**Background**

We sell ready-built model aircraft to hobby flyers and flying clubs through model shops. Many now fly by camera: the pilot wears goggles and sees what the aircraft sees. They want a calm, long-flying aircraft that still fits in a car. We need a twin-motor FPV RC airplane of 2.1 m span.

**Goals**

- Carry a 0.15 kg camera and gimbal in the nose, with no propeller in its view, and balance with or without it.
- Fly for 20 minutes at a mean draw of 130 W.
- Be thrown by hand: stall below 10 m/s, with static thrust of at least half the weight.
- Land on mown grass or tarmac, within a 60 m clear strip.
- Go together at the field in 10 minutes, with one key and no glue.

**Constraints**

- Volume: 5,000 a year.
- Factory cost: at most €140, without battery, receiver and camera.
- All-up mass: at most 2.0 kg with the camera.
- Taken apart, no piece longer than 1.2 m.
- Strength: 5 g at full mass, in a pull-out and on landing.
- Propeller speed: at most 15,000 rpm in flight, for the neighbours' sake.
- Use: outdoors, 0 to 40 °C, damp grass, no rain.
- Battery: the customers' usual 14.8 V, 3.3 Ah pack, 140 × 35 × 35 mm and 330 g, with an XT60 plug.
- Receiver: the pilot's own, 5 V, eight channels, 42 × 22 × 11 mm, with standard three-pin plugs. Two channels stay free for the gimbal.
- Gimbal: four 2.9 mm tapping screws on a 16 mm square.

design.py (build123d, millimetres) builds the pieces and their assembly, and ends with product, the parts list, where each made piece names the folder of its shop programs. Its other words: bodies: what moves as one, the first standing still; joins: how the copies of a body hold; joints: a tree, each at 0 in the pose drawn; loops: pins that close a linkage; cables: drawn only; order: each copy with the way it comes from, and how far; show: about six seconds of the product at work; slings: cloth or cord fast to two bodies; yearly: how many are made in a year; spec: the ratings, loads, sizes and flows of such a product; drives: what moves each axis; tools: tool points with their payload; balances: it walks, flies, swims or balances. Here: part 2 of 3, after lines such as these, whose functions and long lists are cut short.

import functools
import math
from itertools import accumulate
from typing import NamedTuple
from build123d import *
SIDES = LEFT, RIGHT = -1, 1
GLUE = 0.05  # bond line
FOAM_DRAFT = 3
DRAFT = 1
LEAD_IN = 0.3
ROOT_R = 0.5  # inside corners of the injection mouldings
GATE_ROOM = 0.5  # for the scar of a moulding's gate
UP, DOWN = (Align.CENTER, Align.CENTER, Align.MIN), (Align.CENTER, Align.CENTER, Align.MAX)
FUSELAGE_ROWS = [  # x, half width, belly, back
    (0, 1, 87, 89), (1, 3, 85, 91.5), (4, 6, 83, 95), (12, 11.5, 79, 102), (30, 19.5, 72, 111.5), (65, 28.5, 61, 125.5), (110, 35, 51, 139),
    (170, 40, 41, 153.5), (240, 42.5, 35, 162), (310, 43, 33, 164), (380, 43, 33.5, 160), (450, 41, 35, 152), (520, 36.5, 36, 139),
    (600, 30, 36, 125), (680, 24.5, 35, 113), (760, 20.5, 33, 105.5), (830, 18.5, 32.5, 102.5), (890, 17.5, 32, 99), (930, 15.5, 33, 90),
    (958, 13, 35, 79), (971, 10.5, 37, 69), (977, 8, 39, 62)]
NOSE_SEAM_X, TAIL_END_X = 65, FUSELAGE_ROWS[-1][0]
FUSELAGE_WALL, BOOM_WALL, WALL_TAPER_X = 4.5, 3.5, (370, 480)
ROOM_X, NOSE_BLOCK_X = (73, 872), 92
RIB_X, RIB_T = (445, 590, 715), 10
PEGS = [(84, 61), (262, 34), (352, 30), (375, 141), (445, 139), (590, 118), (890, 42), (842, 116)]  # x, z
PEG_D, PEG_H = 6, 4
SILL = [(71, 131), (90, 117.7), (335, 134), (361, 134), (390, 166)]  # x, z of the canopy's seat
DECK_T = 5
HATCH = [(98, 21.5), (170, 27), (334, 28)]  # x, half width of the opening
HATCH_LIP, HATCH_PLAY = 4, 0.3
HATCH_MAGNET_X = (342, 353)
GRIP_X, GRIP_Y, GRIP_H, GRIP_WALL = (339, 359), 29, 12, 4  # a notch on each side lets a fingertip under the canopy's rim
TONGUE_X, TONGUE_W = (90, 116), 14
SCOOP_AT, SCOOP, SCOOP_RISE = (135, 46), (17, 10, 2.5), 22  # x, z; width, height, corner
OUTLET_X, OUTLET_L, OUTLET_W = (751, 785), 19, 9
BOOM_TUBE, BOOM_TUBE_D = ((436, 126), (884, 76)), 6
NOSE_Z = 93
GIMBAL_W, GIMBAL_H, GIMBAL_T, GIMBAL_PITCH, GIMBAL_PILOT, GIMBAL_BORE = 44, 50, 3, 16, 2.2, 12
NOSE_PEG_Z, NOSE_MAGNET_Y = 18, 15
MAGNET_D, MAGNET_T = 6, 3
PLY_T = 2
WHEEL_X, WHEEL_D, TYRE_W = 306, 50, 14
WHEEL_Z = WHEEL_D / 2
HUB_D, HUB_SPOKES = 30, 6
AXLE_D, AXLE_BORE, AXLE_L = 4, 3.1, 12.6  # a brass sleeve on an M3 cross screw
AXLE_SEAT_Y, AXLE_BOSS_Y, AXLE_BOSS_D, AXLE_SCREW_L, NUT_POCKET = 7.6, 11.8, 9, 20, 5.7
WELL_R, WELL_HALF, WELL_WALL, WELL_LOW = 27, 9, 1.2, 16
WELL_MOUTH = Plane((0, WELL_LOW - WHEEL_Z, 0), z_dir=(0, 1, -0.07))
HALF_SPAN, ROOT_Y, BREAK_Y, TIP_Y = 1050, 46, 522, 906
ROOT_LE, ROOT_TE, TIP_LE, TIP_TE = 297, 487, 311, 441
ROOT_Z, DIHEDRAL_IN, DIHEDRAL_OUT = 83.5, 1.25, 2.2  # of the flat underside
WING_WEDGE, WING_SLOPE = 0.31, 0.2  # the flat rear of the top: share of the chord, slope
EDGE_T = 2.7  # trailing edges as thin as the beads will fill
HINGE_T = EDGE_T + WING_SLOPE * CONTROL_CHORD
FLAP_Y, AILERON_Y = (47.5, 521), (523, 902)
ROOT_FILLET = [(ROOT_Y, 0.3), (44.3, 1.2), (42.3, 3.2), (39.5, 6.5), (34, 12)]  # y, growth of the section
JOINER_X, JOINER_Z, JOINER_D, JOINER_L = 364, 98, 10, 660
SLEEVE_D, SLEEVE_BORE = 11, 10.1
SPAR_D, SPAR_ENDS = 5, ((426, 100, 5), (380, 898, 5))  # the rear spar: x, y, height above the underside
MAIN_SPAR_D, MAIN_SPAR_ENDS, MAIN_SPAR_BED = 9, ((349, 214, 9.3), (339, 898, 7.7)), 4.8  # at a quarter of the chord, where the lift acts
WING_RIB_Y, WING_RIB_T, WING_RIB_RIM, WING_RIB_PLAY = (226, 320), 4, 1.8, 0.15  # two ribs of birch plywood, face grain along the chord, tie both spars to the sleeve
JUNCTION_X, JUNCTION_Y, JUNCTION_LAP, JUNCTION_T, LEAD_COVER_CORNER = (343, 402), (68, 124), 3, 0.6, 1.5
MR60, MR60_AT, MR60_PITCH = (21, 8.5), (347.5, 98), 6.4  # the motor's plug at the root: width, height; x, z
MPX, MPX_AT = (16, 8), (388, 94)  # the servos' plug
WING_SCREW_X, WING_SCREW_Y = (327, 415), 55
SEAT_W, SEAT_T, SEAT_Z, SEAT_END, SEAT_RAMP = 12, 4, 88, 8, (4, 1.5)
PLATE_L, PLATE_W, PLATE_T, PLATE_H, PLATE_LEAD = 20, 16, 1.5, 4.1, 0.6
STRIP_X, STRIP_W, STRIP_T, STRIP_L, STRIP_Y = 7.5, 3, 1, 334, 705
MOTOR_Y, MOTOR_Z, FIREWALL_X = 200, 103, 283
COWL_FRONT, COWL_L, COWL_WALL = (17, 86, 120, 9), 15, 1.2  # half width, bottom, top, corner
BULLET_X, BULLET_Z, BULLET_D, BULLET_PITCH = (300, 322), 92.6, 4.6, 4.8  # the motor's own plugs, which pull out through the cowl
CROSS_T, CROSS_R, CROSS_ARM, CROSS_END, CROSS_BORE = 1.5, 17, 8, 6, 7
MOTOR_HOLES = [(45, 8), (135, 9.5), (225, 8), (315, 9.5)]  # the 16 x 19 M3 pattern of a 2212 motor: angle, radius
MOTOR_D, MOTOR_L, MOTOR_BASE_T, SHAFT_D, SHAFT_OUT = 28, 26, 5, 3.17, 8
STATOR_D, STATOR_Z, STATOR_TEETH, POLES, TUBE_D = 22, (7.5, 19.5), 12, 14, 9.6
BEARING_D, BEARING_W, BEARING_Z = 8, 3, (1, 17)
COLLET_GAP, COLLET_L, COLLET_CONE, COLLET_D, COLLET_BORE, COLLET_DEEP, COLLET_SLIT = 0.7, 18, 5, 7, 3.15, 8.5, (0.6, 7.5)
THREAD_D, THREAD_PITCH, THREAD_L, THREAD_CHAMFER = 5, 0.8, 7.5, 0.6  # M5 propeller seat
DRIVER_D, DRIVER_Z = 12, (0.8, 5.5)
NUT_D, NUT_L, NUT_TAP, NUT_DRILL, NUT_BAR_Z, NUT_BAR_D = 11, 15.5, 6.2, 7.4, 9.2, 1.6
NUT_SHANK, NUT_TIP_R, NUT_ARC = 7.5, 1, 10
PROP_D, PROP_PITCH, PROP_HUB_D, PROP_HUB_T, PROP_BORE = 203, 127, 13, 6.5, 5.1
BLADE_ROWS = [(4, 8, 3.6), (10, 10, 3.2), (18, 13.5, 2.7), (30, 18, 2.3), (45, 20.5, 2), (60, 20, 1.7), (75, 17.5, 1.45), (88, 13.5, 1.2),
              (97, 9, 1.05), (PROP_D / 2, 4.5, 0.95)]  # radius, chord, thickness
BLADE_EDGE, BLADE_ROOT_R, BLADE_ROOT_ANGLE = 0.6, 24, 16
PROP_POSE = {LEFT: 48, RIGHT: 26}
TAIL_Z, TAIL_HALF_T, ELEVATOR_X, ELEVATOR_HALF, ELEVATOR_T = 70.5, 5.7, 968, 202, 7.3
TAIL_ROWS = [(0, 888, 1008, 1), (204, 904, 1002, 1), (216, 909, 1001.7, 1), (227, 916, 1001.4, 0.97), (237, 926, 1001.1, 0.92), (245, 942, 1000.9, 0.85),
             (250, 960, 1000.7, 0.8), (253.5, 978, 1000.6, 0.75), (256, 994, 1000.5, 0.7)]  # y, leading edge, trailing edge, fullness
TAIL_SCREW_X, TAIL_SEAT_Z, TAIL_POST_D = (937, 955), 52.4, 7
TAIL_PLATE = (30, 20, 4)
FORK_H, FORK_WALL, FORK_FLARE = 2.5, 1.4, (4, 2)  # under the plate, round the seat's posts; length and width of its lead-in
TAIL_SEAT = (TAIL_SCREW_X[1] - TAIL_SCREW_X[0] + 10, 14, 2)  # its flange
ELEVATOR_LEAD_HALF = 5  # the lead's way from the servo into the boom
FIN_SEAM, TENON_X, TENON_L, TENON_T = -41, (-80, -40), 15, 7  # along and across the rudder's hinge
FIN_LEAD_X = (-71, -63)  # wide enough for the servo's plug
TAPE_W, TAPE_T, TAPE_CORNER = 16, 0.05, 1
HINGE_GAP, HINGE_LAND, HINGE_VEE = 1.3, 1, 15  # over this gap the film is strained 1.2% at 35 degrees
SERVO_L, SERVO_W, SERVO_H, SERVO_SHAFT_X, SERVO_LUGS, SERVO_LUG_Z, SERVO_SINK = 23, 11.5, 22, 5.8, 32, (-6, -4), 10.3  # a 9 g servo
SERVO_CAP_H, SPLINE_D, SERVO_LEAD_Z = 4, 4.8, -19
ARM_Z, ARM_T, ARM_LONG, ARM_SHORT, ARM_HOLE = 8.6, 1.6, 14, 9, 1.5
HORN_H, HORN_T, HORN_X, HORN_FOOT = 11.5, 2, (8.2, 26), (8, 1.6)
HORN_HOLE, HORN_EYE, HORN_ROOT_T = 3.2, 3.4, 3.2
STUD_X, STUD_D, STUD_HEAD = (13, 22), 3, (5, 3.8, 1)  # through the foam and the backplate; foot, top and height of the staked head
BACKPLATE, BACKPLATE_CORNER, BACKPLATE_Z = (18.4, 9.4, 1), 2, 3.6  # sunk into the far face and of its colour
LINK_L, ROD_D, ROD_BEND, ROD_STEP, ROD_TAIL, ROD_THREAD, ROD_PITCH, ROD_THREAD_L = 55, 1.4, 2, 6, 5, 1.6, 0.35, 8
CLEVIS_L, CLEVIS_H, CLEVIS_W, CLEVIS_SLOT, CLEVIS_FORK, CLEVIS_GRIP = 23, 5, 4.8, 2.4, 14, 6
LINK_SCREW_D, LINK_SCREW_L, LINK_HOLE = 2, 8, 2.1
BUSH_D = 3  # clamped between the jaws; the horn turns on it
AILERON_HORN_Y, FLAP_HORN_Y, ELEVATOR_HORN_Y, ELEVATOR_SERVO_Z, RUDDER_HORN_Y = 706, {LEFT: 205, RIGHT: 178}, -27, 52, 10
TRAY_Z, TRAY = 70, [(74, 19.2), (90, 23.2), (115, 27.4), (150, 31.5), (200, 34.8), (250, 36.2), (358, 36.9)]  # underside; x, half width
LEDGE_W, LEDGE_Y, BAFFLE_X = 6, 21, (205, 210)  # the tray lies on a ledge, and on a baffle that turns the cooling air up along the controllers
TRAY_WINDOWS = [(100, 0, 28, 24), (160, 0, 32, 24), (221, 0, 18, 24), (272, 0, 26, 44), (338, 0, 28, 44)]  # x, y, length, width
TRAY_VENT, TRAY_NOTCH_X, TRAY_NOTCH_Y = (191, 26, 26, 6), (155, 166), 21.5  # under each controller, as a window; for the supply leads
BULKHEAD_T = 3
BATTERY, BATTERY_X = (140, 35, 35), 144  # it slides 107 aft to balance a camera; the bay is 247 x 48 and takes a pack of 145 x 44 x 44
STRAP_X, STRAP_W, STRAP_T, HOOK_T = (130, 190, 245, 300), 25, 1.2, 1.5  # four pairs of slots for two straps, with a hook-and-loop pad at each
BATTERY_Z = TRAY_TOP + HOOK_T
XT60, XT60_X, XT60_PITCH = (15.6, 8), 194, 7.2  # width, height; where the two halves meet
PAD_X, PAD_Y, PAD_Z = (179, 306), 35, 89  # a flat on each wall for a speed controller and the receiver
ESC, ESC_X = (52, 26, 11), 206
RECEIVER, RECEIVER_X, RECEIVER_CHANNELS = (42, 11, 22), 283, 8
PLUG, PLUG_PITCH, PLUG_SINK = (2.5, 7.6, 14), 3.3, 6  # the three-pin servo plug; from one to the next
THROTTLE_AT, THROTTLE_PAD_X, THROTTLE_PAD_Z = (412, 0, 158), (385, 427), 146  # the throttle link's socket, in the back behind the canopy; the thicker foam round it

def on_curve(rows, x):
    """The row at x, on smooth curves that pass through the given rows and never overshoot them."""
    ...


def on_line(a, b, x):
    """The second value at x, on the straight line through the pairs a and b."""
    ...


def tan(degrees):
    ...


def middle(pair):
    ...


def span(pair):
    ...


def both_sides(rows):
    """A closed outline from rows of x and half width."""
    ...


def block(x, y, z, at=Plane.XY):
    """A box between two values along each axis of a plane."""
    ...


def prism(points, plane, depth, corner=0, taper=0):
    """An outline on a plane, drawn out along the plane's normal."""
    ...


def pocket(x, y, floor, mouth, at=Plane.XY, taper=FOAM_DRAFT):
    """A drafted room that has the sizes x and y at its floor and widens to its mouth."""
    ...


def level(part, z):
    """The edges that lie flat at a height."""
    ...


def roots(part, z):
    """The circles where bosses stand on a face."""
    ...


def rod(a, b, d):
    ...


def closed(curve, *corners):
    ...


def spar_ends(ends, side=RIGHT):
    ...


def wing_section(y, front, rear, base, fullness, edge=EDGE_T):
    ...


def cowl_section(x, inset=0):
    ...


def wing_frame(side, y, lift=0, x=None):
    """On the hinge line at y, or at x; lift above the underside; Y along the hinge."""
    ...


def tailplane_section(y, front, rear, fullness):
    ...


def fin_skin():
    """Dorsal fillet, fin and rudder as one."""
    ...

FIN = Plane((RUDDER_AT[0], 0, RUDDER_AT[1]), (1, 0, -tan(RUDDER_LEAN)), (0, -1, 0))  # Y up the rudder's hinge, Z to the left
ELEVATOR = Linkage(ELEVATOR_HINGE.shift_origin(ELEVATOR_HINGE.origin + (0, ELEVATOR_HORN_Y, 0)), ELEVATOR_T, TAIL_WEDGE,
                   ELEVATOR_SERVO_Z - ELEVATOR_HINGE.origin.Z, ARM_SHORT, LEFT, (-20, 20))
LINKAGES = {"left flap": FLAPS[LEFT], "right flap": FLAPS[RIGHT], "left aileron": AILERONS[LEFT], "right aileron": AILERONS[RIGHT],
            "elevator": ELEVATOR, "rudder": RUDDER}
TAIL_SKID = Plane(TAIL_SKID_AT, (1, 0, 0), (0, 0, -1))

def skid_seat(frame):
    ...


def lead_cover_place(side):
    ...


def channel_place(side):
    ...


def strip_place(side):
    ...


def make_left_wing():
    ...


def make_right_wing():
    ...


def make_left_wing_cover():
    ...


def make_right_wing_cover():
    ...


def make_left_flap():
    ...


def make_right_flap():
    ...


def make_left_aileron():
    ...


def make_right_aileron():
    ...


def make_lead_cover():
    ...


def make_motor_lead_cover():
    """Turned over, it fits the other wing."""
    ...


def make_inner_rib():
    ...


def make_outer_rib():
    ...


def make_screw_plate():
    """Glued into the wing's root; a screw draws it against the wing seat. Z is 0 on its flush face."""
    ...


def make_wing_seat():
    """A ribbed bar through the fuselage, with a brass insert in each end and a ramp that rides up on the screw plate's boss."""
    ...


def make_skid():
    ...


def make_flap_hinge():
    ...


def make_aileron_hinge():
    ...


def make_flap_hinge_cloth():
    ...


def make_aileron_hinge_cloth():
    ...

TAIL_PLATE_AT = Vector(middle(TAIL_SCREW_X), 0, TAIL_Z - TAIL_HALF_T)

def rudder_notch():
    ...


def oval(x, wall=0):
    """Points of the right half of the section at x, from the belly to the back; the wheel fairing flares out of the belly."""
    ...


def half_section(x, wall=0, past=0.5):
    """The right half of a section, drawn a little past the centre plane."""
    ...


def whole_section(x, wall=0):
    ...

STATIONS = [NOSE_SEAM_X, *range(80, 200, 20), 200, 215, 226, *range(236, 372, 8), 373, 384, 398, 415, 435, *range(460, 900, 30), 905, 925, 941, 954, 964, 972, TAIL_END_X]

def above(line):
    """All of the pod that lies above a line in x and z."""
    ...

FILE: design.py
SILL_RISE = (SILL[2][1] - SILL[1][1]) / (SILL[2][0] - SILL[1][0])
SILL_PLANE = Plane((0, 0, on_line(*SILL[1:3], 0)), (1, 0, SILL_RISE), (-SILL_RISE, 0, 1))
DECK = [(NOSE_SEAM_X, on_line(*SILL[1:3], NOSE_SEAM_X) - DECK_T), (SILL[2][0], SILL[2][1] - DECK_T), *((x + 2 * DECK_T, z - DECK_T) for x, z in SILL[3:])]


def hatch(inset, low, high):
    """The opening under the canopy, between two heights from the seat."""
    rows = [(x + inset * way, half - inset) for (x, half), way in zip(HATCH, (1, 0, -1))]
    return prism(both_sides(rows), Plane.XY.offset(100), 80, 5.5 - inset) & block((0, 400), (-40, 40), (low, high), SILL_PLANE)


def boom_tube_z(x):
    return on_line(*BOOM_TUBE, x)


@functools.cache
def fuselage_skin():
    """The right half with its root fillet and the foot of the fin."""
    with BuildPart() as foot:
        add(fin_skin())
        add(block((-300, 100), (-200, FIN_SEAM), (-20, 20), FIN), mode=Mode.INTERSECT)
        add(rudder_notch(), mode=Mode.SUBTRACT)
    with BuildPart() as skin:
        add(Solid.make_loft([half_section(x) for x in STATIONS]))
        add(Solid.make_loft([wing_section(y, ROOT_LE - g, ROOT_TE + 0.7 * g, ROOT_Z - 0.8 * g, 1 + g / 26, EDGE_T + 1.1 * g) for y, g in ROOT_FILLET]))
        add(foot.part)
        split(bisect_by=Plane.XZ, keep=Keep.BOTTOM)
    return skin.part


def fuselage_wall(x):
    return min(FUSELAGE_WALL, max(BOOM_WALL, on_line(*zip(WALL_TAPER_X, (FUSELAGE_WALL, BOOM_WALL)), x)))


@functools.cache
def fuselage_room():
    """The right half of the hollow, with its deck, the controller's pad, the tray's ledge and baffle and three pierced ribs."""
    stations, pad = [ROOM_X[0] + span(ROOM_X) * k / 21 for k in range(22)], (PAD_Z - ESC[1] / 2 - 1, PAD_Z + ESC[1] / 2 + 1)
    ledge = [(x, half - LEDGE_W) for x, half in TRAY if half - LEDGE_W > LEDGE_Y]
    with BuildPart() as room:
        add(Solid.make_loft([half_section(x, fuselage_wall(x), 1) for x in stations]))
        add(block(PAD_X, (0, PAD_Y + 1), pad))
        add(pocket(PAD_X, pad, -PAD_Y, -45, Plane.XZ), mode=Mode.SUBTRACT)
        add(above(DECK), mode=Mode.SUBTRACT)
        add(block((ROOM_X[0] - 1, NOSE_BLOCK_X), (-2, 40), (0, TRAY_Z + 1)), mode=Mode.SUBTRACT)
        add(prism([(NOSE_BLOCK_X - 1, LEDGE_Y), *ledge, (TRAY[-1][0], 45), (NOSE_BLOCK_X - 1, 45)], Plane.XY, TRAY_Z + 0.5), mode=Mode.SUBTRACT)
        add(pocket(BAFFLE_X, (0, TRAY_Z + 0.2), 2, -50, Plane.XZ, 1), mode=Mode.SUBTRACT)
        add(pocket(THROTTLE_PAD_X, (THROTTLE_PAD_Z, 170), 2, -50, Plane.XZ, 1), mode=Mode.SUBTRACT)
        add(pocket((GRIP_X[0] - GRIP_WALL, GRIP_X[1] + GRIP_WALL), (SILL[2][1] - GRIP_H - GRIP_WALL, SILL[2][1]),
                   GRIP_WALL - GRIP_Y, -45, Plane.XZ, 1), mode=Mode.SUBTRACT)
        for x in RIB_X:
            half, low, _ = on_curve(FUSELAGE_ROWS, x)
            bottom, top = low + FUSELAGE_WALL + 6, boom_tube_z(x) - BOOM_TUBE_D / 2 - 5
            with BuildPart(mode=Mode.SUBTRACT):
                add(pocket((x - RIB_T / 2, x + RIB_T / 2), (0, 200), 2, -50, Plane.XZ, 1))
                with BuildSketch(Plane.YZ.offset(x)):
                    with Locations((0, (bottom + top) / 2)):
                        Ellipse(half - FUSELAGE_WALL - 6, (top - bottom) / 2)
                extrude(amount=RIB_T, both=True, mode=Mode.SUBTRACT)
    return room.part


def across(outline, half, corner=0):
    """An outline in x and z, drawn out to each side of the centre plane."""
    return prism(outline, Plane.XZ.offset(-half), 2 * half, corner)


HATCH_MAGNETS = [Vector(x, 0, SILL[2][1]) for x in HATCH_MAGNET_X]


@functools.cache
def fuselage_seats():
    """Openings and seats that lie on the centre plane, alike in both halves."""
    scoop, fork = Plane((SCOOP_AT[0], 0, SCOOP_AT[1]), (0, 1, 0), (1, 0, tan(SCOOP_RISE))), TAIL_POST_D / 2 + FORK_WALL + FORK_FLARE[1] + 0.5
    mouth = both_sides([(way * SCOOP[0] / 2, SCOOP[1] / 2 - abs(way) * SCOOP[0] / 2 * tan(FOAM_DRAFT)) for way in (-1, 0, 1)])
    seats = [hatch(0, -DECK_T - 3, 1), prism(mouth, scoop.offset(-27), 57, SCOOP[2]),
             pocket((TAIL_PLATE_AT.X - TAIL_PLATE[0] / 2 - 0.5, TAIL_END_X + 1), (TAIL_PLATE_AT.Z - FORK_H - 0.3, TAIL_Z), -fork, 1, Plane.XZ),
             rod(*((x + k * 0.3, 0, boom_tube_z(x + k * 0.3)) for k, (x, _) in zip((-1, 1), BOOM_TUBE)), BOOM_TUBE_D + 2 * GLUE),
             prism(both_sides([(x + k, half + 0.1) for k, (x, half) in zip((-0.5, *[0] * (len(TRAY) - 2), 0.1), TRAY)]),
                   Plane.XY.offset(TRAY_Z - GLUE), PLY_T + 2 * GLUE),
             rod((NOSE_SEAM_X, 0, NOSE_Z), (ROOM_X[0] + 3, 0, NOSE_Z), GIMBAL_BORE + 2),
             prism([(THROTTLE_AT[0] + u, v) for u, v in keyed(*MPX, -GLUE)], Plane.XY.offset(THROTTLE_AT[2] - SOCKET_L - 1), SOCKET_L + 5),
             *(rod(at + (0, 0, 1), at - (0, 0, MAGNET_T), MAGNET_D + 2 * GLUE) for at in HATCH_MAGNETS),
             rod((WHEEL_X, -WELL_HALF - WELL_WALL, WHEEL_Z), (WHEEL_X, WELL_HALF + WELL_WALL, WHEEL_Z), 2 * (WELL_R + WELL_WALL + GLUE)),
             *(rod((WHEEL_X, -y, WHEEL_Z), (WHEEL_X, y, WHEEL_Z), d) for y, d in ((AXLE_BOSS_Y + 0.1, AXLE_BOSS_D + 2 * ROOT_R), (AXLE_SCREW_L - AXLE_SEAT_Y + 0.5, 4))),
             block((TENON_X[0] - GLUE, TENON_X[1] + GLUE), (FIN_SEAM - TENON_L - 0.3, FIN_SEAM + 1), (-TENON_T / 2 - GLUE, TENON_T / 2 + GLUE), FIN),
             block((FIN_LEAD_X[0] - 0.5, FIN_LEAD_X[1] + 0.5), (-98, FIN_SEAM - 5), (-4.5, 4.5), FIN),
             block((ROOM_X[1] - 2, ELEVATOR.servo.origin.X), (-ELEVATOR_LEAD_HALF, ELEVATOR_LEAD_HALF), (ELEVATOR_SERVO_Z - 3, ELEVATOR_SERVO_Z + 3)),
             block([middle(TAIL_SCREW_X) + k * (TAIL_SEAT[0] / 2 + GLUE) for k in (-1, 1)], (-TAIL_SEAT[1] / 2 - GATE_ROOM, TAIL_SEAT[1] / 2 + GATE_ROOM),
                   (TAIL_SEAT_Z - GLUE, TAIL_SEAT_Z + TAIL_SEAT[2] + GLUE))]
    for x in TAIL_SCREW_X:
        seats += [rod((x, 0, TAIL_SEAT_Z + 1), (x, 0, TAIL_Z), TAIL_POST_D + 2 * GLUE), rod((x, 0, 20), (x, 0, TAIL_SEAT_Z + 1), 6.4)]
    with BuildPart() as ovals:
        with BuildSketch(Plane.XY.offset(25)):
            with Locations(*((x, 0) for x in OUTLET_X)):
                Ellipse(OUTLET_L / 2, OUTLET_W / 2)
        extrude(amount=22)
        for x, deep in ((NOSE_SEAM_X - 1, GIMBAL_T + 1), (TRAY[0][0] - BULKHEAD_T - GLUE, BULKHEAD_T + 2 * GLUE)):
            with BuildSketch(Plane.YZ.offset(x)):
                with Locations((0, NOSE_Z)):
                    SlotOverall(GIMBAL_H + 0.2, GIMBAL_W + 0.2, rotation=90)
            extrude(amount=deep)
    return seats + list(ovals.solids())


@functools.cache
def fuselage_slots():
    """What passes from side to side: the canopy's seat, the tailplane's slot, the joiner, the wing seats and plugs, and the finger notches."""
    low, high, crest = TAIL_Z - TAIL_HALF_T, TAIL_Z + TAIL_HALF_T, TAIL_ROWS[0][1] + 34
    slots = [above(SILL), Solid.extrude(Face(tailplane_section(-30, *TAIL_ROWS[0][1:])), (0, 60, 0)) & block((800, crest + 1), (-40, 40), (50, 90)),
             across([(crest, low), (ELEVATOR_X - 5, low), (TAIL_END_X + 10, low - 14), (TAIL_END_X + 10, 96), (944, 96), (944, high), (crest, high)], 30),
             rod((JOINER_X, -60, JOINER_Z), (JOINER_X, 60, JOINER_Z), SLEEVE_D + 2 * GLUE),
             *(across([(x + u, z + v) for u, v in keyed(*size, -GLUE)], 60) for size, (x, z) in ((MR60, MR60_AT), (MPX, MPX_AT)))]
    grip = [(GRIP_X[0], SILL[2][1] + 5), (GRIP_X[0], SILL[2][1] - GRIP_H), (GRIP_X[1], SILL[2][1] - GRIP_H), (GRIP_X[1], SILL[2][1] + 5)]
    slots += [prism(grip, Plane.XZ.offset(side * GRIP_Y), side * 20, 4) for side in SIDES]
    return slots + [block((x - SEAT_W / 2 - GLUE, x + SEAT_W / 2 + GLUE), (-60, 60), (SEAT_Z - GLUE, SEAT_Z + SEAT_T + GLUE)) for x in WING_SCREW_X]


def elevator_servo_pocket():
    """From the boom's left side: the case, and the lugs' seat."""
    y, lug = (-SERVO_W / 2 - GLUE, SERVO_W / 2 + GLUE), (SERVO_LUGS - SERVO_L) / 2
    x = (-SERVO_SHAFT_X - GLUE, SERVO_L - SERVO_SHAFT_X + GLUE)
    return [block(x, y, (-SERVO_H - 0.3, 8), ELEVATOR.servo), block((x[0] - lug, x[1] + lug), y, (SERVO_LUG_Z[0], 8), ELEVATOR.servo)]


def axle_way():
    """Through the right side of the fairing to the axle's screw."""
    return Solid.make_cone(3.2, 3.6, 20, Plane((WHEEL_X, AXLE_BOSS_Y, WHEEL_Z), z_dir=(0, 1, 0)))


def pegs(grow):
    return [Solid.make_cone(PEG_D / 2 + grow, PEG_D / 2 - 0.6 + grow, PEG_H + 1 + 4 * grow, Plane((x, -1, z), z_dir=(0, 1, 0))) for x, z in PEGS]


@functools.cache
def fuselage_shell():
    with BuildPart() as half:
        add(fuselage_skin())
        add(fuselage_room(), mode=Mode.SUBTRACT)
        for room in [*fuselage_slots(), *fuselage_seats(), skid_seat(TAIL_SKID)]:
            add(room, mode=Mode.SUBTRACT)
    return half.part


def make_right_fuselage():
    with BuildPart() as half:
        add(fuselage_shell())
        add(pegs(GLUE), mode=Mode.SUBTRACT)
        add(axle_way(), mode=Mode.SUBTRACT)
        add(elevator_servo_pocket(), mode=Mode.SUBTRACT)
    return half.part


def make_left_fuselage():
    with BuildPart() as half:
        add(fuselage_shell())
        mirror(about=Plane.XZ, mode=Mode.REPLACE)
        add(pegs(0))
        add(elevator_servo_pocket(), mode=Mode.SUBTRACT)
    return half.part


NOSE_MAGNETS = [Vector(NOSE_SEAM_X, side * NOSE_MAGNET_Y, NOSE_Z) for side in (LEFT, RIGHT)]


def make_nose_cap():
    """Two pegs and two magnets hold it on the gimbal plate."""
    with BuildPart() as cap:
        add(Solid.make_loft([whole_section(x) for x in (0, 0.5, 1.5, 3.5, 7, 12, 19, 28, 39, 52, NOSE_SEAM_X)]))
        with Locations(Plane.YZ.offset(NOSE_SEAM_X)):
            with Locations((0, NOSE_Z - NOSE_PEG_Z), (0, NOSE_Z + NOSE_PEG_Z)):
                Cone(PEG_D / 2, PEG_D / 2 - 0.3, GIMBAL_T - 0.2, align=UP)
        add([rod(at + (1, 0, 0), at - (MAGNET_T, 0, 0), MAGNET_D + 2 * GLUE) for at in NOSE_MAGNETS], mode=Mode.SUBTRACT)
    return cap.part


TONGUE_PLACE = SILL_PLANE.location * Pos(middle(TONGUE_X), 0, -DECK_T - 0.5 - PLY_T)


@functools.cache
def canopy_hollow():
    with BuildPart() as hollow:
        add(Solid.make_loft([whole_section(x, FUSELAGE_WALL) for x in range(90, 360, 33)]))
        add(hatch(HATCH_PLAY + HATCH_LIP, -10, 40), mode=Mode.INTERSECT)
        split(bisect_by=Plane.YZ.offset(TONGUE_X[1] + 4))
    return hollow.part


def make_canopy():
    """A lip locates it in the opening; the tongue and two magnets hold it."""
    with BuildPart() as canopy:
        add(canopy_skin())
        add(above(SILL), mode=Mode.INTERSECT)
        add(hatch(HATCH_PLAY, -HATCH_LIP, 1))
        add(block((HATCH[0][0] + 2, TONGUE_X[1]), (-TONGUE_W / 2, TONGUE_W / 2), (-DECK_T - 0.5, -1), SILL_PLANE))
        add(canopy_hollow(), mode=Mode.SUBTRACT)
        add([rod(at - (0, 0, 1), at + (0, 0, MAGNET_T), MAGNET_D + 2 * GLUE) for at in HATCH_MAGNETS], mode=Mode.SUBTRACT)
    return canopy.part


def canopy_skin():
    """The upper half of the pod."""
    rims = []
    for x in range(66, 420, 20):
        top = oval(x)[15:]
        points = [Vector(x, y, z) for y, z in top] + [Vector(x, -y, z) for y, z in top[-2::-1]]
        rims.append(closed(Edge.make_spline(points, parameters=list(range(len(points))))))
    return Solid.make_loft(rims)


def make_hatch_tongue():
    with BuildPart() as tongue:
        with BuildSketch():
            RectangleRounded(span(TONGUE_X), TONGUE_W, 3)
        extrude(amount=PLY_T)
    return tongue.part


def make_gimbal_plate():
    """Carries the camera gimbal when the nose cap is off: four pilots for 2.9 x 6.5 tapping screws and a bore for its leads."""
    with BuildPart() as plate:
        with BuildSketch():
            SlotOverall(GIMBAL_H, GIMBAL_W, rotation=90)
            Circle(GIMBAL_BORE / 2, mode=Mode.SUBTRACT)
            with GridLocations(GIMBAL_PITCH, GIMBAL_PITCH, 2, 2):
                Circle(GIMBAL_PILOT / 2, mode=Mode.SUBTRACT)
            with GridLocations(2 * NOSE_MAGNET_Y, 0, 2, 1):
                Circle(MAGNET_D / 2 + GLUE, mode=Mode.SUBTRACT)
            with GridLocations(0, 2 * NOSE_PEG_Z, 1, 2):
                Circle(PEG_D / 2 + GLUE, mode=Mode.SUBTRACT)
        extrude(amount=GIMBAL_T)
    return plate.part


def make_bulkhead():
    """The battery's front stop, which also shields it from the gimbal's screws."""
    with BuildPart() as plate:
        with BuildSketch():
            SlotOverall(GIMBAL_H, GIMBAL_W, rotation=90)
            Circle(GIMBAL_BORE / 2, mode=Mode.SUBTRACT)
        extrude(amount=BULKHEAD_T)
    return plate.part


def make_battery_tray():
    with BuildPart() as tray:
        with BuildSketch() as outline:
            Polygon(*both_sides(TRAY), align=None)
            fillet(outline.vertices(), 3)
            with Locations(*((middle(TRAY_NOTCH_X), side * 2 * TRAY_NOTCH_Y) for side in SIDES)):
                RectangleRounded(span(TRAY_NOTCH_X), 2 * TRAY_NOTCH_Y, 2, mode=Mode.SUBTRACT)
            for x, y, length, width in (*TRAY_WINDOWS, *((TRAY_VENT[0], side * TRAY_VENT[1], *TRAY_VENT[2:]) for side in SIDES)):
                with Locations((x, y)):
                    RectangleRounded(length, width, min(5, width / 3), mode=Mode.SUBTRACT)
            with Locations(*((x, side * (BATTERY[1] / 2 + 1)) for x in STRAP_X for side in SIDES)):
                RectangleRounded(STRAP_W + 2, 3, 1, mode=Mode.SUBTRACT)
        extrude(amount=PLY_T)
    return tray.part


# ==== Wheel

def make_wheel_box():
    """One of two like shells round the wheel, with a pocket for the cross screw's head or its nut. Z is the axle, 0 the centre plane."""
    with BuildPart() as box:
        Cone(WELL_R + WELL_WALL, WELL_R + WELL_WALL - 0.2, WELL_HALF + WELL_WALL, align=UP)
        Cone(WELL_R, WELL_R - 0.2, WELL_HALF, align=UP, mode=Mode.SUBTRACT)
        fillet(level(box, WELL_HALF), ROOT_R)
        fillet(level(box, WELL_HALF + WELL_WALL), ROOT_R + WELL_WALL)
        split(bisect_by=WELL_MOUTH)
        with Locations((0, 0, WELL_HALF + WELL_WALL / 2)):
            Cone(AXLE_BOSS_D / 2, AXLE_BOSS_D / 2 - 0.05, AXLE_BOSS_Y - WELL_HALF - WELL_WALL / 2, align=UP)
            Cone(AXLE_BOSS_D / 2 - 0.1, AXLE_BOSS_D / 2, WELL_HALF + WELL_WALL / 2 - AXLE_L / 2, align=DOWN)
        fillet(roots(box, WELL_HALF) + roots(box, WELL_HALF + WELL_WALL), ROOT_R)
        with BuildSketch(Plane.XY.offset(AXLE_SEAT_Y)):
            RegularPolygon(NUT_POCKET / 2, 6, major_radius=False)
        extrude(amount=AXLE_BOSS_Y - AXLE_SEAT_Y, taper=-DRAFT / 2, mode=Mode.SUBTRACT)
        Hole(1.6)
    return box.part


def make_wheel_hub():
    """A rim that the tyre is glued on, a web and spokes."""
    r, half = HUB_D / 2, TYRE_W / 2 - 1
    with BuildPart() as hub:
        with BuildSketch(Plane.XZ):
            Polygon((AXLE_D / 2 + 0.1, 0), (r, 0), (r - 0.06, half), (r - 1.3, half), (r - 1.45, 0.7), (AXLE_D / 2 + 1.8, 0.7),
                    (AXLE_D / 2 + 1.6, AXLE_L / 2 - 0.3), (AXLE_D / 2 + 0.18, AXLE_L / 2 - 0.3), align=None)
        revolve(axis=Axis.Z)
        for k in range(HUB_SPOKES):
            add(pocket((AXLE_D / 2 + 1.3, r - 0.8), (-0.5, 0.5), half - 1.5, 0, Plane.XY.rotated((0, 0, 360 * k / HUB_SPOKES)), DRAFT))
        mirror(about=Plane.XY)
    return hub.part


def make_tyre():
    r, half = HUB_D / 2, TYRE_W / 2
    with BuildPart() as tyre:
        with BuildSketch(Plane.XZ):
            with BuildLine():
                Polyline((r + 1.5, half), (r + GLUE, half - 1), (r + GLUE, 1 - half), (r + 1.5, -half), (WHEEL_D / 2 - half, -half))
                ThreePointArc((WHEEL_D / 2 - half, -half), (WHEEL_D / 2, 0), (WHEEL_D / 2 - half, half))
                Line((WHEEL_D / 2 - half, half), (r + 1.5, half))
            make_face()
        revolve(axis=Axis.Z)
    return tyre.part


# ==== Drive: in these pieces Z points forward along the motor's axis, and Y up

def motor_place(side, z=0):
    """z is measured from the cowl's front face."""
    return Plane((FIREWALL_X - z, side * MOTOR_Y, MOTOR_Z), (0, -1, 0), (-1, 0, 0)).location


def polar(angle, radius):
    return radius * math.cos(math.radians(angle)), radius * math.sin(math.radians(angle))


CROSS_HOLES = [polar(angle, CROSS_R) for angle, _ in MOTOR_HOLES]
BASE_HOLES = [polar(*hole) for hole in MOTOR_HOLES]
COWL_BOSS_L, COWL_BORE, COWL_FACE_T = 8.5, 25.4, 1.6


def make_cowl():
    """The nacelle's front and firewall, of glass-filled nylon against the motor's heat, glued over the foam stub."""
    own, rear = motor_place(RIGHT).inverse(), FIREWALL_X + COWL_L
    with BuildPart() as cowl:
        add(own * Solid.make_loft([cowl_section(x) for x in (FIREWALL_X, rear)], ruled=True))
        add(own * Solid.make_loft([cowl_section(x, COWL_WALL) for x in (FIREWALL_X + COWL_FACE_T, rear + 1)], ruled=True), mode=Mode.SUBTRACT)
        with Locations(*CROSS_HOLES):
            Cone(2.45, 2.6, COWL_BOSS_L, align=DOWN)
            Cone(0.86, 0.95, COWL_BOSS_L, align=DOWN, mode=Mode.SUBTRACT)
        Hole(COWL_BORE / 2)
    return cowl.part


def make_motor_cross():
    with BuildPart() as cross:
        with BuildSketch() as outline:
            for angle in (45, 135):
                SlotCenterToCenter(2 * CROSS_R, CROSS_END, rotation=angle)
                SlotCenterToCenter(2 * max(r for _, r in MOTOR_HOLES), CROSS_ARM, rotation=angle)
            fillet([v for v in outline.vertices() if math.hypot(v.X, v.Y) < CROSS_ARM], 3)
            fillet([v for v in outline.vertices() if 12 < math.hypot(v.X, v.Y) < CROSS_R - 2], 2)
            Circle(CROSS_BORE / 2, mode=Mode.SUBTRACT)
            with Locations(*BASE_HOLES):
                Circle(1.6, mode=Mode.SUBTRACT)
            with Locations(*CROSS_HOLES):
                Circle(1.2, mode=Mode.SUBTRACT)
        extrude(amount=CROSS_T)
    return cross.part


def make_motor_stator():
    """Base with four M3 holes, bearing tube, two bearings and twelve wound teeth."""
    with BuildPart() as stator:
        Cone(MOTOR_D / 2 - 1, MOTOR_D / 2, MOTOR_BASE_T, align=UP)
        Cylinder(TUBE_D / 2, BEARING_Z[1] + BEARING_W, align=UP)
        with BuildSketch(Plane.XY.offset(STATOR_Z[0])):
            Circle(STATOR_D / 2)
            Circle(STATOR_D / 2 - 0.8, mode=Mode.SUBTRACT)
            with PolarLocations(STATOR_D / 2, STATOR_TEETH, 180 / STATOR_TEETH):
                Rectangle(3, 1.2, mode=Mode.SUBTRACT)
            with PolarLocations(7.5, STATOR_TEETH):
                Rectangle(6, 1.6)
            Circle(6)
        extrude(amount=span(STATOR_Z))
        with Locations((0, 0, middle(STATOR_Z))):
            with PolarLocations(8.3, STATOR_TEETH):
                Box(3.2, 3.2, span(STATOR_Z) + 2.4)
        Hole(BEARING_D / 2)
        for z in BEARING_Z:
            with BuildSketch(Plane.XY.offset(z)):
                Circle(BEARING_D / 2)
                Circle(SHAFT_D / 2 + 0.02, mode=Mode.SUBTRACT)
            extrude(amount=BEARING_W)
        with Locations(*BASE_HOLES):
            Cylinder(1.5, MOTOR_BASE_T, align=UP, mode=Mode.SUBTRACT)
    return stator.part


def make_motor_bell():
    """Flux ring with fourteen magnets, vented front, shaft and its clip."""
    r, rim = MOTOR_D / 2, MOTOR_L - 4
    with BuildPart() as bell:
        with BuildSketch(Plane.XZ):
            Polygon((0, -0.4), (SHAFT_D / 2, -0.4), (SHAFT_D / 2, 0.2), (2.8, 0.2), (2.8, BEARING_Z[0] - 0.1), (SHAFT_D / 2, BEARING_Z[0] - 0.1),
                    (SHAFT_D / 2, BEARING_Z[1] + BEARING_W + 0.1), (2.8, BEARING_Z[1] + BEARING_W + 0.1), (4, rim + 1), (r - 1.2, rim - 0.5),
                    (r - 1.2, MOTOR_BASE_T + 0.5), (r, MOTOR_BASE_T + 0.5), (r, rim), (r - 3, MOTOR_L - 1.5), (4, MOTOR_L), (SHAFT_D / 2, MOTOR_L),
                    (SHAFT_D / 2, MOTOR_L + SHAFT_OUT - 0.3), (SHAFT_D / 2 - 0.3, MOTOR_L + SHAFT_OUT), (0, MOTOR_L + SHAFT_OUT), align=None)
        revolve(axis=Axis.Z)
        with Locations((0, 0, middle(STATOR_Z))):
            with PolarLocations(STATOR_D / 2 + 1.2, POLES):
                Box(1.8, 4, span(STATOR_Z))
        with Locations((0, 0, rim - 1)):
            with PolarLocations(8.2, 6):
                Cylinder(2.6, 6, align=UP, mode=Mode.SUBTRACT)
    return bell.part


def collet_radius(z):
    return on_line((0, COLLET_D / 2), (COLLET_CONE, THREAD_D / 2), z)


def make_collet():
    """The nut draws its slit cone into the drive washer, which shuts it on the motor's shaft."""
    r, bore = THREAD_D / 2, COLLET_BORE / 2
    with BuildPart() as collet:
        with BuildSketch(Plane.XZ):
            Polygon((bore, LEAD_IN), (bore + LEAD_IN, 0), (COLLET_D / 2, 0), (r, COLLET_CONE), (r, COLLET_L - THREAD_CHAMFER), (r - THREAD_CHAMFER, COLLET_L),
                    (0, COLLET_L), (0, COLLET_DEEP + bore / tan(59)), (bore, COLLET_DEEP), align=None)
        revolve(axis=Axis.Z)
        Box(COLLET_D + 1, *COLLET_SLIT, align=UP, mode=Mode.SUBTRACT)
    return collet.part


DRIVER_OUTLINE = [(4.3, DRIVER_Z[0]), (4.6, DRIVER_Z[1] - 2.6), (DRIVER_D / 2, DRIVER_Z[1] - 1.6), (DRIVER_D / 2, DRIVER_Z[1])]
DRIVER_BORE = 5.2
DRIVER_THROAT = on_line((COLLET_D / 2, 0), (THREAD_D / 2, COLLET_CONE), DRIVER_BORE / 2)  # where its cone meets its bore


def make_drive_washer():
    with BuildPart() as washer:
        with BuildSketch(Plane.XZ):
            Polygon((collet_radius(DRIVER_Z[0]), DRIVER_Z[0]), *DRIVER_OUTLINE, (DRIVER_BORE / 2, DRIVER_Z[1]), (DRIVER_BORE / 2, DRIVER_THROAT), align=None)
        revolve(axis=Axis.Z)
    return washer.part


def make_spinner_nut():
    """An M5 domed nut with a cross hole for a tommy bar."""
    core = (THREAD_D - THREAD_PITCH) / 2
    with BuildPart() as nut:
        with BuildSketch(Plane.XZ):
            with BuildLine():
                Polyline((NUT_TIP_R, NUT_L), (0, NUT_L), (0, NUT_DRILL + core / tan(70)), (core, NUT_DRILL), (core, NUT_TAP), (THREAD_D / 2, NUT_TAP),
                         (THREAD_D / 2, LEAD_IN), (THREAD_D / 2 + LEAD_IN, 0), (NUT_D / 2, 0), (NUT_D / 2, NUT_SHANK))
                RadiusArc((NUT_D / 2, NUT_SHANK), (NUT_TIP_R, NUT_L), -NUT_ARC)
            make_face()
        revolve(axis=Axis.Z)
        with Locations((0, 0, NUT_BAR_Z)):
            Cylinder(NUT_BAR_D / 2, NUT_D, rotation=(90, 0, 0), mode=Mode.SUBTRACT)
    return nut.part


def make_left_hand_collet():
    """The right motor turns the other way: with a left-hand thread the propeller's drag tightens its nut too."""
    return make_collet()


def make_left_hand_spinner_nut():
    return make_spinner_nut()


def blade_plane(radius):
    """The plane of a blade's section, x toward its leading edge. The blade has the true pitch, and flattens toward the hub."""
    true = lambda r: math.degrees(math.atan(PROP_PITCH / (2 * math.pi * r)))
    angle = true(radius) if radius > BLADE_ROOT_R else on_line((BLADE_ROWS[0][0], BLADE_ROOT_ANGLE), (BLADE_ROOT_R, true(BLADE_ROOT_R)), radius)
    return Plane((radius, 0, PROP_HUB_T / 2), (0, 1, tan(angle)), (1, 0, 0))


def blade_section(radius, chord, thickness):
    plane, lip = blade_plane(radius), BLADE_EDGE / 2
    swell = [(0.5, 0), (0.42, 0.5), (0.3, 0.85), (0.12, 1), (-0.15, 0.8), (-0.35, 0.4), (-0.5, 0)]  # along the chord, share of the thickness
    back = 0.5 if radius < BLADE_ROWS[2][0] else 0.85
    faces = [[plane.from_local_coords((u * chord, way * (lip + v * share * (thickness - BLADE_EDGE)))) for u, v in swell] for way, share in ((1, back), (-1, 1 - back))]
    top, bottom = (Edge.make_spline(points, parameters=[0.5 - u for u, _ in swell]) for points in faces)
    return Wire([top, Edge.make_line(faces[0][-1], faces[1][-1]), bottom, Edge.make_line(faces[1][0], faces[0][0])])

def propeller(hand, drilled=True):
    """8 x 5 inches. The right-handed one turns clockwise, seen from behind."""
    blade = Solid.make_loft([blade_section(*row) for row in BLADE_ROWS])
    with BuildPart() as prop:
        with BuildSketch(Plane.XZ):
            Polygon((0, 0), (PROP_HUB_D / 2 - 0.1, 0), (PROP_HUB_D / 2, PROP_HUB_T / 2), (PROP_HUB_D / 2 - 0.1, PROP_HUB_T), (0, PROP_HUB_T), align=None)
        revolve(axis=Axis.Z)
        with PolarLocations(0, 2):
            add(blade)
        if drilled:
            Hole(PROP_BORE / 2)
        if hand == LEFT:
            mirror(about=Plane.XZ, mode=Mode.REPLACE)
    return prop.part


def make_clockwise_propeller():
    return propeller(RIGHT)


def make_anticlockwise_propeller():
    return propeller(LEFT)


# ==== Linkage pieces

def horn_body(stud):
    """Z is 0 on the control surface, X is measured from the hinge. The blade thickens toward its foot against knocks."""
    eye = [(x, z - HORN_H) for x, z in (polar(angle, HORN_EYE - 0.1) for angle in (145, -55))]
    flank = [(-HORN_H - 2 * HORN_EYE, HORN_T / 2), (HORN_EYE + 0.2 - HORN_H, HORN_T / 2), (-HORN_FOOT[1], HORN_ROOT_T / 2), (0, HORN_ROOT_T / 2)]
    with BuildPart() as horn:
        with BuildSketch(Plane.XZ):
            Polygon((HORN_X[0], 0), *eye, (HORN_X[1] - 3, -HORN_FOOT[1]), (HORN_X[1] - 3, 0), align=None)
            with Locations((0, -HORN_H)):
                Circle(HORN_EYE)
                Circle(HORN_HOLE / 2, mode=Mode.SUBTRACT)
        extrude(amount=HORN_ROOT_T, both=True)
        with BuildSketch(Plane.ZY):
            Polygon(*both_sides(flank), align=None)
        extrude(amount=HORN_X[1], both=True, mode=Mode.INTERSECT)
        with Locations((middle(HORN_X), 0, 0)):
            Box(span(HORN_X), *HORN_FOOT, align=DOWN)
        with Locations(*((x, 0, 0) for x in STUD_X)):
            Cylinder(STUD_D / 2, stud, align=UP)
    return horn.part


def make_horn():
    """Its studs are heat-staked over the backplate, so that the foam is held between the two."""
    grip = BACKPLATE_Z + BACKPLATE[2]
    with BuildPart() as horn:
        add(horn_body(grip))
        with Locations(*((x, 0, grip) for x in STUD_X)):
            Cone(STUD_HEAD[0] / 2, STUD_HEAD[1] / 2, STUD_HEAD[2], align=UP)
    return horn.part


def make_backplate():
    with BuildPart() as plate:
        with BuildSketch():
            RectangleRounded(*BACKPLATE[:2], BACKPLATE_CORNER)
            with GridLocations(span(STUD_X), 0, 2, 1):
                Circle(STUD_D / 2 + 0.1, mode=Mode.SUBTRACT)
        extrude(amount=BACKPLATE[2])
    return plate.part


def clevis_blank():
    """A barrel and two like jaws; the screw's axis is Z."""
    inner, outer = CLEVIS_SLOT / 2, CLEVIS_W / 2
    with BuildPart() as clevis:
        with BuildSketch(Plane.XZ) as outline:
            Polygon(*both_sides([(-CLEVIS_L, 1.8), (-CLEVIS_FORK - 3, 1.8), (-CLEVIS_FORK - 1, outer), (0, outer)]), align=None)
            Polygon(*both_sides([(-CLEVIS_FORK, inner), (1, inner)]), align=None, mode=Mode.SUBTRACT)
            fillet([v for v in outline.vertices() if abs(v.X + CLEVIS_FORK) < 0.01], ROOT_R)
        extrude(amount=CLEVIS_H / 2, both=True)
        with Locations((0, 0, inner), (0, 0, -outer)):
            Cylinder(CLEVIS_H / 2, outer - inner, align=UP)
    return clevis.part


def make_clevis():
    """The pushrod screws in from -X; its thread sets the neutral by 2 either way, and can't turn once both ends are hooked in."""
    with BuildPart() as clevis:
        add(clevis_blank())
        Hole(LINK_HOLE / 2)
        with Locations(Plane.YZ.offset(-CLEVIS_L)):
            Cylinder(ROD_THREAD / 2, CLEVIS_L - CLEVIS_FORK + 1, align=UP, mode=Mode.SUBTRACT)
    return clevis.part


ROD_END = LINK_L - CLEVIS_L + CLEVIS_GRIP


def make_pushrod():
    """The Z-bend lies on Z, in the servo arm; the far end has a rolled M1.6 thread."""
    with BuildPart() as pushrod:
        with BuildLine(Plane.XZ):
            FilletPolyline((ROD_END, 0), (0, 0), (0, ROD_STEP), (-ROD_TAIL, ROD_STEP), radius=ROD_BEND)
        with BuildSketch(Plane.YZ.offset(ROD_END)):
            Circle(ROD_D / 2)
        sweep()
        with Locations(Plane.YZ.offset(ROD_END)):
            Cylinder(ROD_THREAD / 2, ROD_THREAD_L, align=DOWN)
    return pushrod.part


def make_servo_case():
    """Z is the output shaft, 0 the top of the case."""
    centre = SERVO_L / 2 - SERVO_SHAFT_X
    with BuildPart() as case:
        with BuildSketch():
            with Locations((centre, 0)):
                RectangleRounded(SERVO_L, SERVO_W, 0.8)
        extrude(amount=-SERVO_H)
        with BuildSketch(Plane.XY.offset(SERVO_LUG_Z[0])):
            with Locations((centre, 0)):
                RectangleRounded(SERVO_LUGS, SERVO_W, 0.8)
                with GridLocations(SERVO_LUGS - 4.4, 0, 2, 1):
                    Circle(1, mode=Mode.SUBTRACT)
        extrude(amount=span(SERVO_LUG_Z))
        with BuildSketch():
            Circle(SERVO_W / 2 - 0.2)
            with Locations((6, 0)):
                Circle(2.7)
        extrude(amount=SERVO_CAP_H)
        with Locations((0, 0, -3)):
            Cylinder(SPLINE_D / 2 + 0.04, SERVO_CAP_H + 3, align=UP, mode=Mode.SUBTRACT)
    return case.part


def servo_output(reach):
    """The splined shaft with its arm and centre screw; the arm points along X."""
    with BuildPart() as output:
        with Locations((0, 0, -2.9)):
            Cylinder(SPLINE_D / 2, ARM_Z, align=UP)
        with Locations((0, 0, ARM_Z + ARM_T / 2)):
            Cylinder(3.4, ARM_Z + ARM_T / 2 - SERVO_CAP_H - 0.5, align=DOWN)
            Cone(1.9, 1.4, 1, align=UP)
        with BuildSketch(Plane.XY.offset(ARM_Z)):
            Polygon(*both_sides([(0, 3), (reach, 1.9)]), align=None)
            with Locations((reach, 0)):
                Circle(1.9)
            with Locations(*((x, 0) for x in range(reach, 5, -3))):
                Circle(ARM_HOLE / 2, mode=Mode.SUBTRACT)
        extrude(amount=ARM_T / 2, both=True)
    return output.part


def make_servo_output():
    return servo_output(ARM_LONG)


def make_elevator_servo_output():
    return servo_output(ARM_SHORT)


# ==== Bought pieces

INSERT_D, INSERT_L = 4, 4


def tube(d, bore, length, lead=0):
    with BuildPart() as part:
        with BuildSketch():
            Circle(d / 2)
            Circle(bore / 2, mode=Mode.SUBTRACT)
        extrude(amount=length)
        if lead:
            chamfer(part.edges().filter_by(GeomType.CIRCLE).group_by(SortBy.RADIUS)[-1], lead)
    return part.part


def pin(d, length, lead):
    with BuildPart() as part:
        Cylinder(d / 2, length, align=UP)
        chamfer(part.edges().filter_by(GeomType.CIRCLE), lead)
    return part.part


def bar(*sizes):
    with BuildPart() as part:
        Box(*sizes)
    return part.part


def screw(d, length, head_d, head_h, tip):
    with BuildPart() as part:
        with BuildSketch(Plane.XZ):
            Polygon((0, -length), (tip[0], -length), (d / 2, tip[1] - length), (d / 2, 0), (head_d / 2, 0), (head_d / 2, 0.25 * head_h), (0.38 * head_d, 0.7 * head_h),
                    (0.22 * head_d, head_h), (0, head_h), align=None)
        revolve(axis=Axis.Z)
        with BuildSketch(Plane.XY.offset(head_h)):
            RegularPolygon(d / 3, 6, major_radius=False)
        extrude(amount=-0.6 * head_h, mode=Mode.SUBTRACT)
    return part.part


def cap_screw(d, length, head_d, key):
    with BuildPart() as part:
        with BuildSketch(Plane.XZ):
            Polygon((0, -length), (0.38 * d, -length), (d / 2, 0.12 * d - length), (d / 2, 0), (head_d / 2, 0), (head_d / 2, 0.9 * d),
                    (head_d / 2 - 0.08 * d, d), (0, d), align=None)
        revolve(axis=Axis.Z)
        with BuildSketch(Plane.XY.offset(d)):
            RegularPolygon(key / 2, 6, major_radius=False)
        extrude(amount=-0.55 * d, mode=Mode.SUBTRACT)
    return part.part


def lock_nut(d, flats, height):
    with BuildPart() as nut:
        with BuildSketch():
            RegularPolygon(flats / 2, 6, major_radius=False)
        extrude(amount=0.8 * d)
        with Locations((0, 0, 0.8 * d)):
            Cone(0.475 * flats, 0.4 * flats, height - 0.8 * d, align=UP)
        Hole(d / 2)
    return nut.part


def make_insert():
    with BuildPart() as insert:
        Cylinder(INSERT_D / 2, INSERT_L, align=DOWN)
        Hole(1.5)
    return insert.part


def make_battery():
    with BuildPart() as battery:
        Box(*BATTERY, align=UP)
        fillet(battery.edges().filter_by(Axis.X), 3)
    return battery.part


def make_battery_strap():
    high = BATTERY_Z + BATTERY[2] - TRAY_Z
    with BuildPart() as strap:
        with BuildSketch(Plane.YZ):
            with Locations((0, high / 2)):
                RectangleRounded(BATTERY[1] + 2 * STRAP_T, high + 2 * STRAP_T, STRAP_T + 0.2)
                RectangleRounded(BATTERY[1], high, 0.2, mode=Mode.SUBTRACT)
        extrude(amount=STRAP_W / 2, both=True)
    return strap.part


def keyed(width, height, inset=0):
    """A plug's section with two corners cut, so that it goes in one way only."""
    w, h, cut = width / 2 - inset, height / 2 - inset, height / 4
    return [(-w, -h), (w - cut, -h), (w, cut - h), (w, h - cut), (w - cut, h), (-w, h)]


def socket(size):
    """A keyed shroud that opens at x = 0 and lies along +X."""
    with BuildPart() as part:
        add(prism(keyed(*size), Plane.YZ, SOCKET_L))
        add(prism(keyed(*size, 0.9), Plane.YZ, SOCKET_DEEP), mode=Mode.SUBTRACT)
        chamfer(part.faces().sort_by(Axis.X)[0].inner_wires()[0].edges(), LEAD_IN)
    return part.part


def plug(size):
    with BuildPart() as part:
        add(prism(keyed(*size), Plane.YZ, -PLUG_L))
        add(prism(keyed(*size, 0.9 - PLUG_GRIP), Plane.YZ, SOCKET_DEEP - 0.2))
        chamfer(part.faces().sort_by(Axis.X)[-1].edges(), PLUG_LEAD)
    return part.part


PLUG_L, PLUG_LEAD, SOCKET_L, SOCKET_DEEP = 8, 0.8, 16, 7.5  # alike on the XT60, the MR60 and the MPX
PLUG_GRIP = 0.02  # a side, of the sprung contacts


def make_controller():
    """The sleeved board with its heat plate, and two capacitors at the supply end."""
    with BuildPart() as esc:
        Box(*ESC[:2], ESC[2] - 4, align=UP)
        fillet(esc.edges().filter_by(Axis.X), 1.5)
        with Locations((6, 0, ESC[2] - 4)):
            with GridLocations(0, 3.6, 1, 6):
                Box(ESC[0] - 18, 1.6, 2.5, align=UP)
        with Locations((7 - ESC[0] / 2, 0, ESC[2] - 4)):
            with GridLocations(0, 9, 1, 2):
                Cylinder(4, 12, rotation=(0, 90, 0))
    return esc.part


def plug_section(inset=0):
    """Two corners are cut, so that the plug goes in one way only."""
    w, h = PLUG[0] / 2 - inset, PLUG[1] / 2 - inset
    return [(w, -h), (w, h), (0.5 - w, h), (-w, h - 0.5), (-w, 0.5 - h), (0.5 - w, -h)]


def make_receiver():
    """A case with a row of keyed wells on top for servo plugs."""
    with BuildPart() as case:
        with BuildSketch():
            RectangleRounded(*RECEIVER[:2], 1)
        extrude(amount=RECEIVER[2])
        with BuildSketch(Plane.XY.offset(RECEIVER[2])):
            with GridLocations(PLUG_PITCH, 0, RECEIVER_CHANNELS, 1):
                Polygon(*plug_section(PLUG_GRIP), align=None)
        extrude(amount=-PLUG_SINK, mode=Mode.SUBTRACT)
    return case.part


def make_servo_plug():
    with BuildPart() as part:
        with BuildSketch():
            Polygon(*plug_section(), align=None)
        extrude(amount=PLUG[2])
    return part.part


CHANNELS = ["ailerons", "elevator", "left throttle", "rudder", "flaps", "right throttle"]  # from aft; 7 and 8 are free for the gimbal's pan and tilt
RECEIVER_AT = Vector(RECEIVER_X, RECEIVER[1] / 2 - PAD_Y, PAD_Z - RECEIVER[2] / 2)
PLUGS = {name: RECEIVER_AT + (((RECEIVER_CHANNELS - 1) / 2 - k) * PLUG_PITCH, 0, RECEIVER[2] - PLUG_SINK) for k, name in enumerate(CHANNELS)}
XT60_Z = BATTERY_Z + BATTERY[2] + STRAP_T + XT60[1] / 2
SLEEVE_L = JOINER_L / 2 - ROOT_Y
COLLET_Z = CROSS_T + MOTOR_L + COLLET_GAP
PROP_Z = COLLET_Z + DRIVER_Z[1]


def along(a, b):
    """Z from a toward b."""
    return Plane(a, z_dir=Vector(b) - Vector(a)).location


def on_pad(side, x):
    """On a side wall's pad, Z inward."""
    return Plane((x, side * PAD_Y, PAD_Z), (1, 0, 0), (0, -side, 0)).location


def at_root(side, at):
    """Where a plug of the fuselage meets its socket in the wing: X outboard, Y aft."""
    return Plane((at[0], side * ROOT_Y, at[1]), (0, side, 0), (0, 0, -side)).location


def rib_place(side, y):
    return Plane((JOINER_X, side * y + WING_RIB_T / 2, JOINER_Z), (1, 0, 0), (0, -1, 0)).location


def spun(side, z):
    return motor_place(side, z) * Rot(0, 0, -PROP_POSE[side])


def tape_place(frame, y, slope):
    return frame.location * Pos(0, y, 0) * Rot(0, math.degrees(math.atan(slope)), 0)


def cloth_place(frame, y, lean=HINGE_VEE):
    return frame.location * Pos(0, y, -HINGE_LAND - HINGE_GAP / 2 * tan(lean))


if __name__ == "__main__":
    button_screw, long_screw = (screw(3, length, 5.7, 1.65, (1.15, 0.36)) for length in (6, 16))
    tapping_screw, insert, magnet = screw(2.2, 9.5, 4.2, 1.8, (0.2, 1.8)), make_insert(), pin(MAGNET_D, MAGNET_T, 0.2)
    wheel_box, wing_seat, screw_plate, lead_cover, skid = make_wheel_box(), make_wing_seat(), make_screw_plate(), make_lead_cover(), make_skid()
    cowl, cross, stator, bell = make_cowl(), make_motor_cross(), make_motor_stator(), make_motor_bell()
    drive_washer, washer = make_drive_washer(), tube(10, 5.3, 1)
    horn, backplate, clevis, pushrod = make_horn(), make_backplate(), make_clevis(), make_pushrod()
    bush, link_screw, link_nut = tube(BUSH_D, LINK_HOLE, CLEVIS_SLOT), cap_screw(LINK_SCREW_D, LINK_SCREW_L, 3.8, 1.5), lock_nut(LINK_SCREW_D, 4, 2.2)
    flap_cloth, aileron_cloth, motor_lead_cover = make_flap_hinge_cloth(), make_aileron_hinge_cloth(), make_motor_lead_cover()
    servo_case, servo_arm, flap_hinge, aileron_hinge = make_servo_case(), make_servo_output(), make_flap_hinge(), make_aileron_hinge()
    sleeve, strip = tube(SLEEVE_D, SLEEVE_BORE, SLEEVE_L), bar(STRIP_W, STRIP_L, STRIP_T)
    spar, main_spar = (tube(d, d - walls, math.dist(*spar_ends(ends))) for d, walls, ends in ((SPAR_D, 2, SPAR_ENDS), (MAIN_SPAR_D, 1, MAIN_SPAR_ENDS)))
    inner_rib, outer_rib = make_inner_rib(), make_outer_rib()
    controller, servo_plug, strap, hook_pad = make_controller(), make_servo_plug(), make_battery_strap(), bar(STRAP_W, STRAP_W, HOOK_T)
    motor_socket, motor_plug, wing_socket, wing_plug = socket(MR60), plug(MR60), socket(MPX), plug(MPX)
    bullet = pin(BULLET_D, span(BULLET_X), 0.6)
    wheel = Plane((WHEEL_X, 0, WHEEL_Z), (1, 0, 0), (0, -1, 0)).location
    long_arms = [link for link in LINKAGES.values() if link is not ELEVATOR]
    boom = [(x, 0, z) for x, z in BOOM_TUBE]

    assembly = Compound(children=[
        Location() * make_left_fuselage(),  # Left fuselage-1
        Location() * make_right_fuselage(),  # Right fuselage-1
        Location() * make_nose_cap(),  # Nose cap-1
        Location() * make_canopy(),  # Canopy-1
        TONGUE_PLACE * make_hatch_tongue(),  # Hatch tongue-1
        Plane.YZ.offset(NOSE_SEAM_X).location * Pos(0, NOSE_Z, 0) * make_gimbal_plate(),  # Gimbal plate-1
        Plane.YZ.offset(TRAY[0][0] - BULKHEAD_T).location * Pos(0, NOSE_Z, 0) * make_bulkhead(),  # Bulkhead-1
        *[along(at, at + (way, 0, 0)) * magnet for way in (1, -1) for at in NOSE_MAGNETS],  # Magnet
        *[along(at, at + (0, 0, way)) * magnet for way in (-1, 1) for at in HATCH_MAGNETS],  # Magnet
        Pos(0, 0, TRAY_Z) * make_battery_tray(),  # Battery tray-1
        along(*boom) * tube(BOOM_TUBE_D, BOOM_TUBE_D - 1.5, math.dist(*boom)),  # Boom tube-1
        *[wheel * Rot(0, turn, 0) * wheel_box for turn in (0, 180)],  # Wheel box
        wheel * Pos(0, 0, -AXLE_L / 2) * tube(AXLE_D, AXLE_BORE, AXLE_L),  # Wheel axle-1
        wheel * Rot(180, 0, 0) * Pos(0, 0, AXLE_SEAT_Y) * cap_screw(3, AXLE_SCREW_L, 5.5, 2.5),  # Axle screw-1
        wheel * Pos(0, 0, AXLE_SEAT_Y) * lock_nut(3, 5.5, 4),  # Axle nut-1
        wheel * make_wheel_hub(),  # Wheel hub-1
        wheel * make_tyre(),  # Tyre-1
        *[Pos(x, 0, SEAT_Z) * wing_seat for x in WING_SCREW_X],  # Wing seat
        *[Pos(x, side * WING_SCREW_Y, SEAT_Z) * Rot(180, 0, 0) * insert for side in SIDES for x in WING_SCREW_X],  # Insert
        *[Pos(x, 0, TAIL_PLATE_AT.Z) * Rot(180, 0, 0) * insert for x in TAIL_SCREW_X],  # Insert
        along((JOINER_X, 0.2 - ROOT_Y, JOINER_Z), (JOINER_X, 0, JOINER_Z)) * tube(SLEEVE_D, SLEEVE_BORE, 2 * ROOT_Y - 0.4),  # Centre sleeve-1
        along((JOINER_X, -JOINER_L / 2, JOINER_Z), (JOINER_X, 0, JOINER_Z)) * tube(JOINER_D, JOINER_D - 2, JOINER_L, 0.5),  # Wing joiner-1
        Location() * make_left_wing(),  # Left wing-1
        Location() * make_right_wing(),  # Right wing-1
        Location() * make_left_wing_cover(),  # Left wing cover-1
        Location() * make_right_wing_cover(),  # Right wing cover-1
        Location() * make_left_flap(),  # Left flap-1
        Location() * make_right_flap(),  # Right flap-1
        Location() * make_left_aileron(),  # Left aileron-1
        Location() * make_right_aileron(),  # Right aileron-1
        *[wing_frame(side, middle(FLAP_Y)).location * Pos(0, 0, -TAPE_T) * flap_hinge for side in SIDES],  # Flap hinge
        *[tape_place(wing_frame(side, middle(AILERON_Y), HINGE_T), 0, WING_SLOPE) * aileron_hinge for side in SIDES],  # Aileron hinge
        *[cloth_place(wing_frame(side, middle(FLAP_Y)).reverse(), 0, FOAM_DRAFT) * flap_cloth for side in SIDES],  # Flap hinge cloth
        *[cloth_place(wing_frame(side, middle(AILERON_Y), HINGE_T), 0) * aileron_cloth for side in SIDES],  # Aileron hinge cloth
        *[strip_place(side) * strip for side in SIDES],  # Aileron strip
        *[along((JOINER_X, side * ROOT_Y, JOINER_Z), (JOINER_X, side * JOINER_L, JOINER_Z)) * sleeve for side in SIDES],  # Wing sleeve
        *[along(*spar_ends(SPAR_ENDS, side)) * spar for side in SIDES],  # Wing spar
        *[along(*spar_ends(MAIN_SPAR_ENDS, side)) * main_spar for side in SIDES],  # Main spar
        *[rib_place(side, WING_RIB_Y[0]) * inner_rib for side in SIDES],  # Inner rib
        *[rib_place(side, WING_RIB_Y[1]) * outer_rib for side in SIDES],  # Outer rib
        channel_place(LEFT).offset(JUNCTION_T).reverse().location * motor_lead_cover,  # Motor lead cover-1
        channel_place(RIGHT).location * motor_lead_cover,  # Motor lead cover-2
        *[lead_cover_place(side).location * lead_cover for side in SIDES],  # Lead cover
        *[Pos(x, side * WING_SCREW_Y, SEAT_Z - PLATE_H) * screw_plate for side in SIDES for x in WING_SCREW_X],  # Screw plate
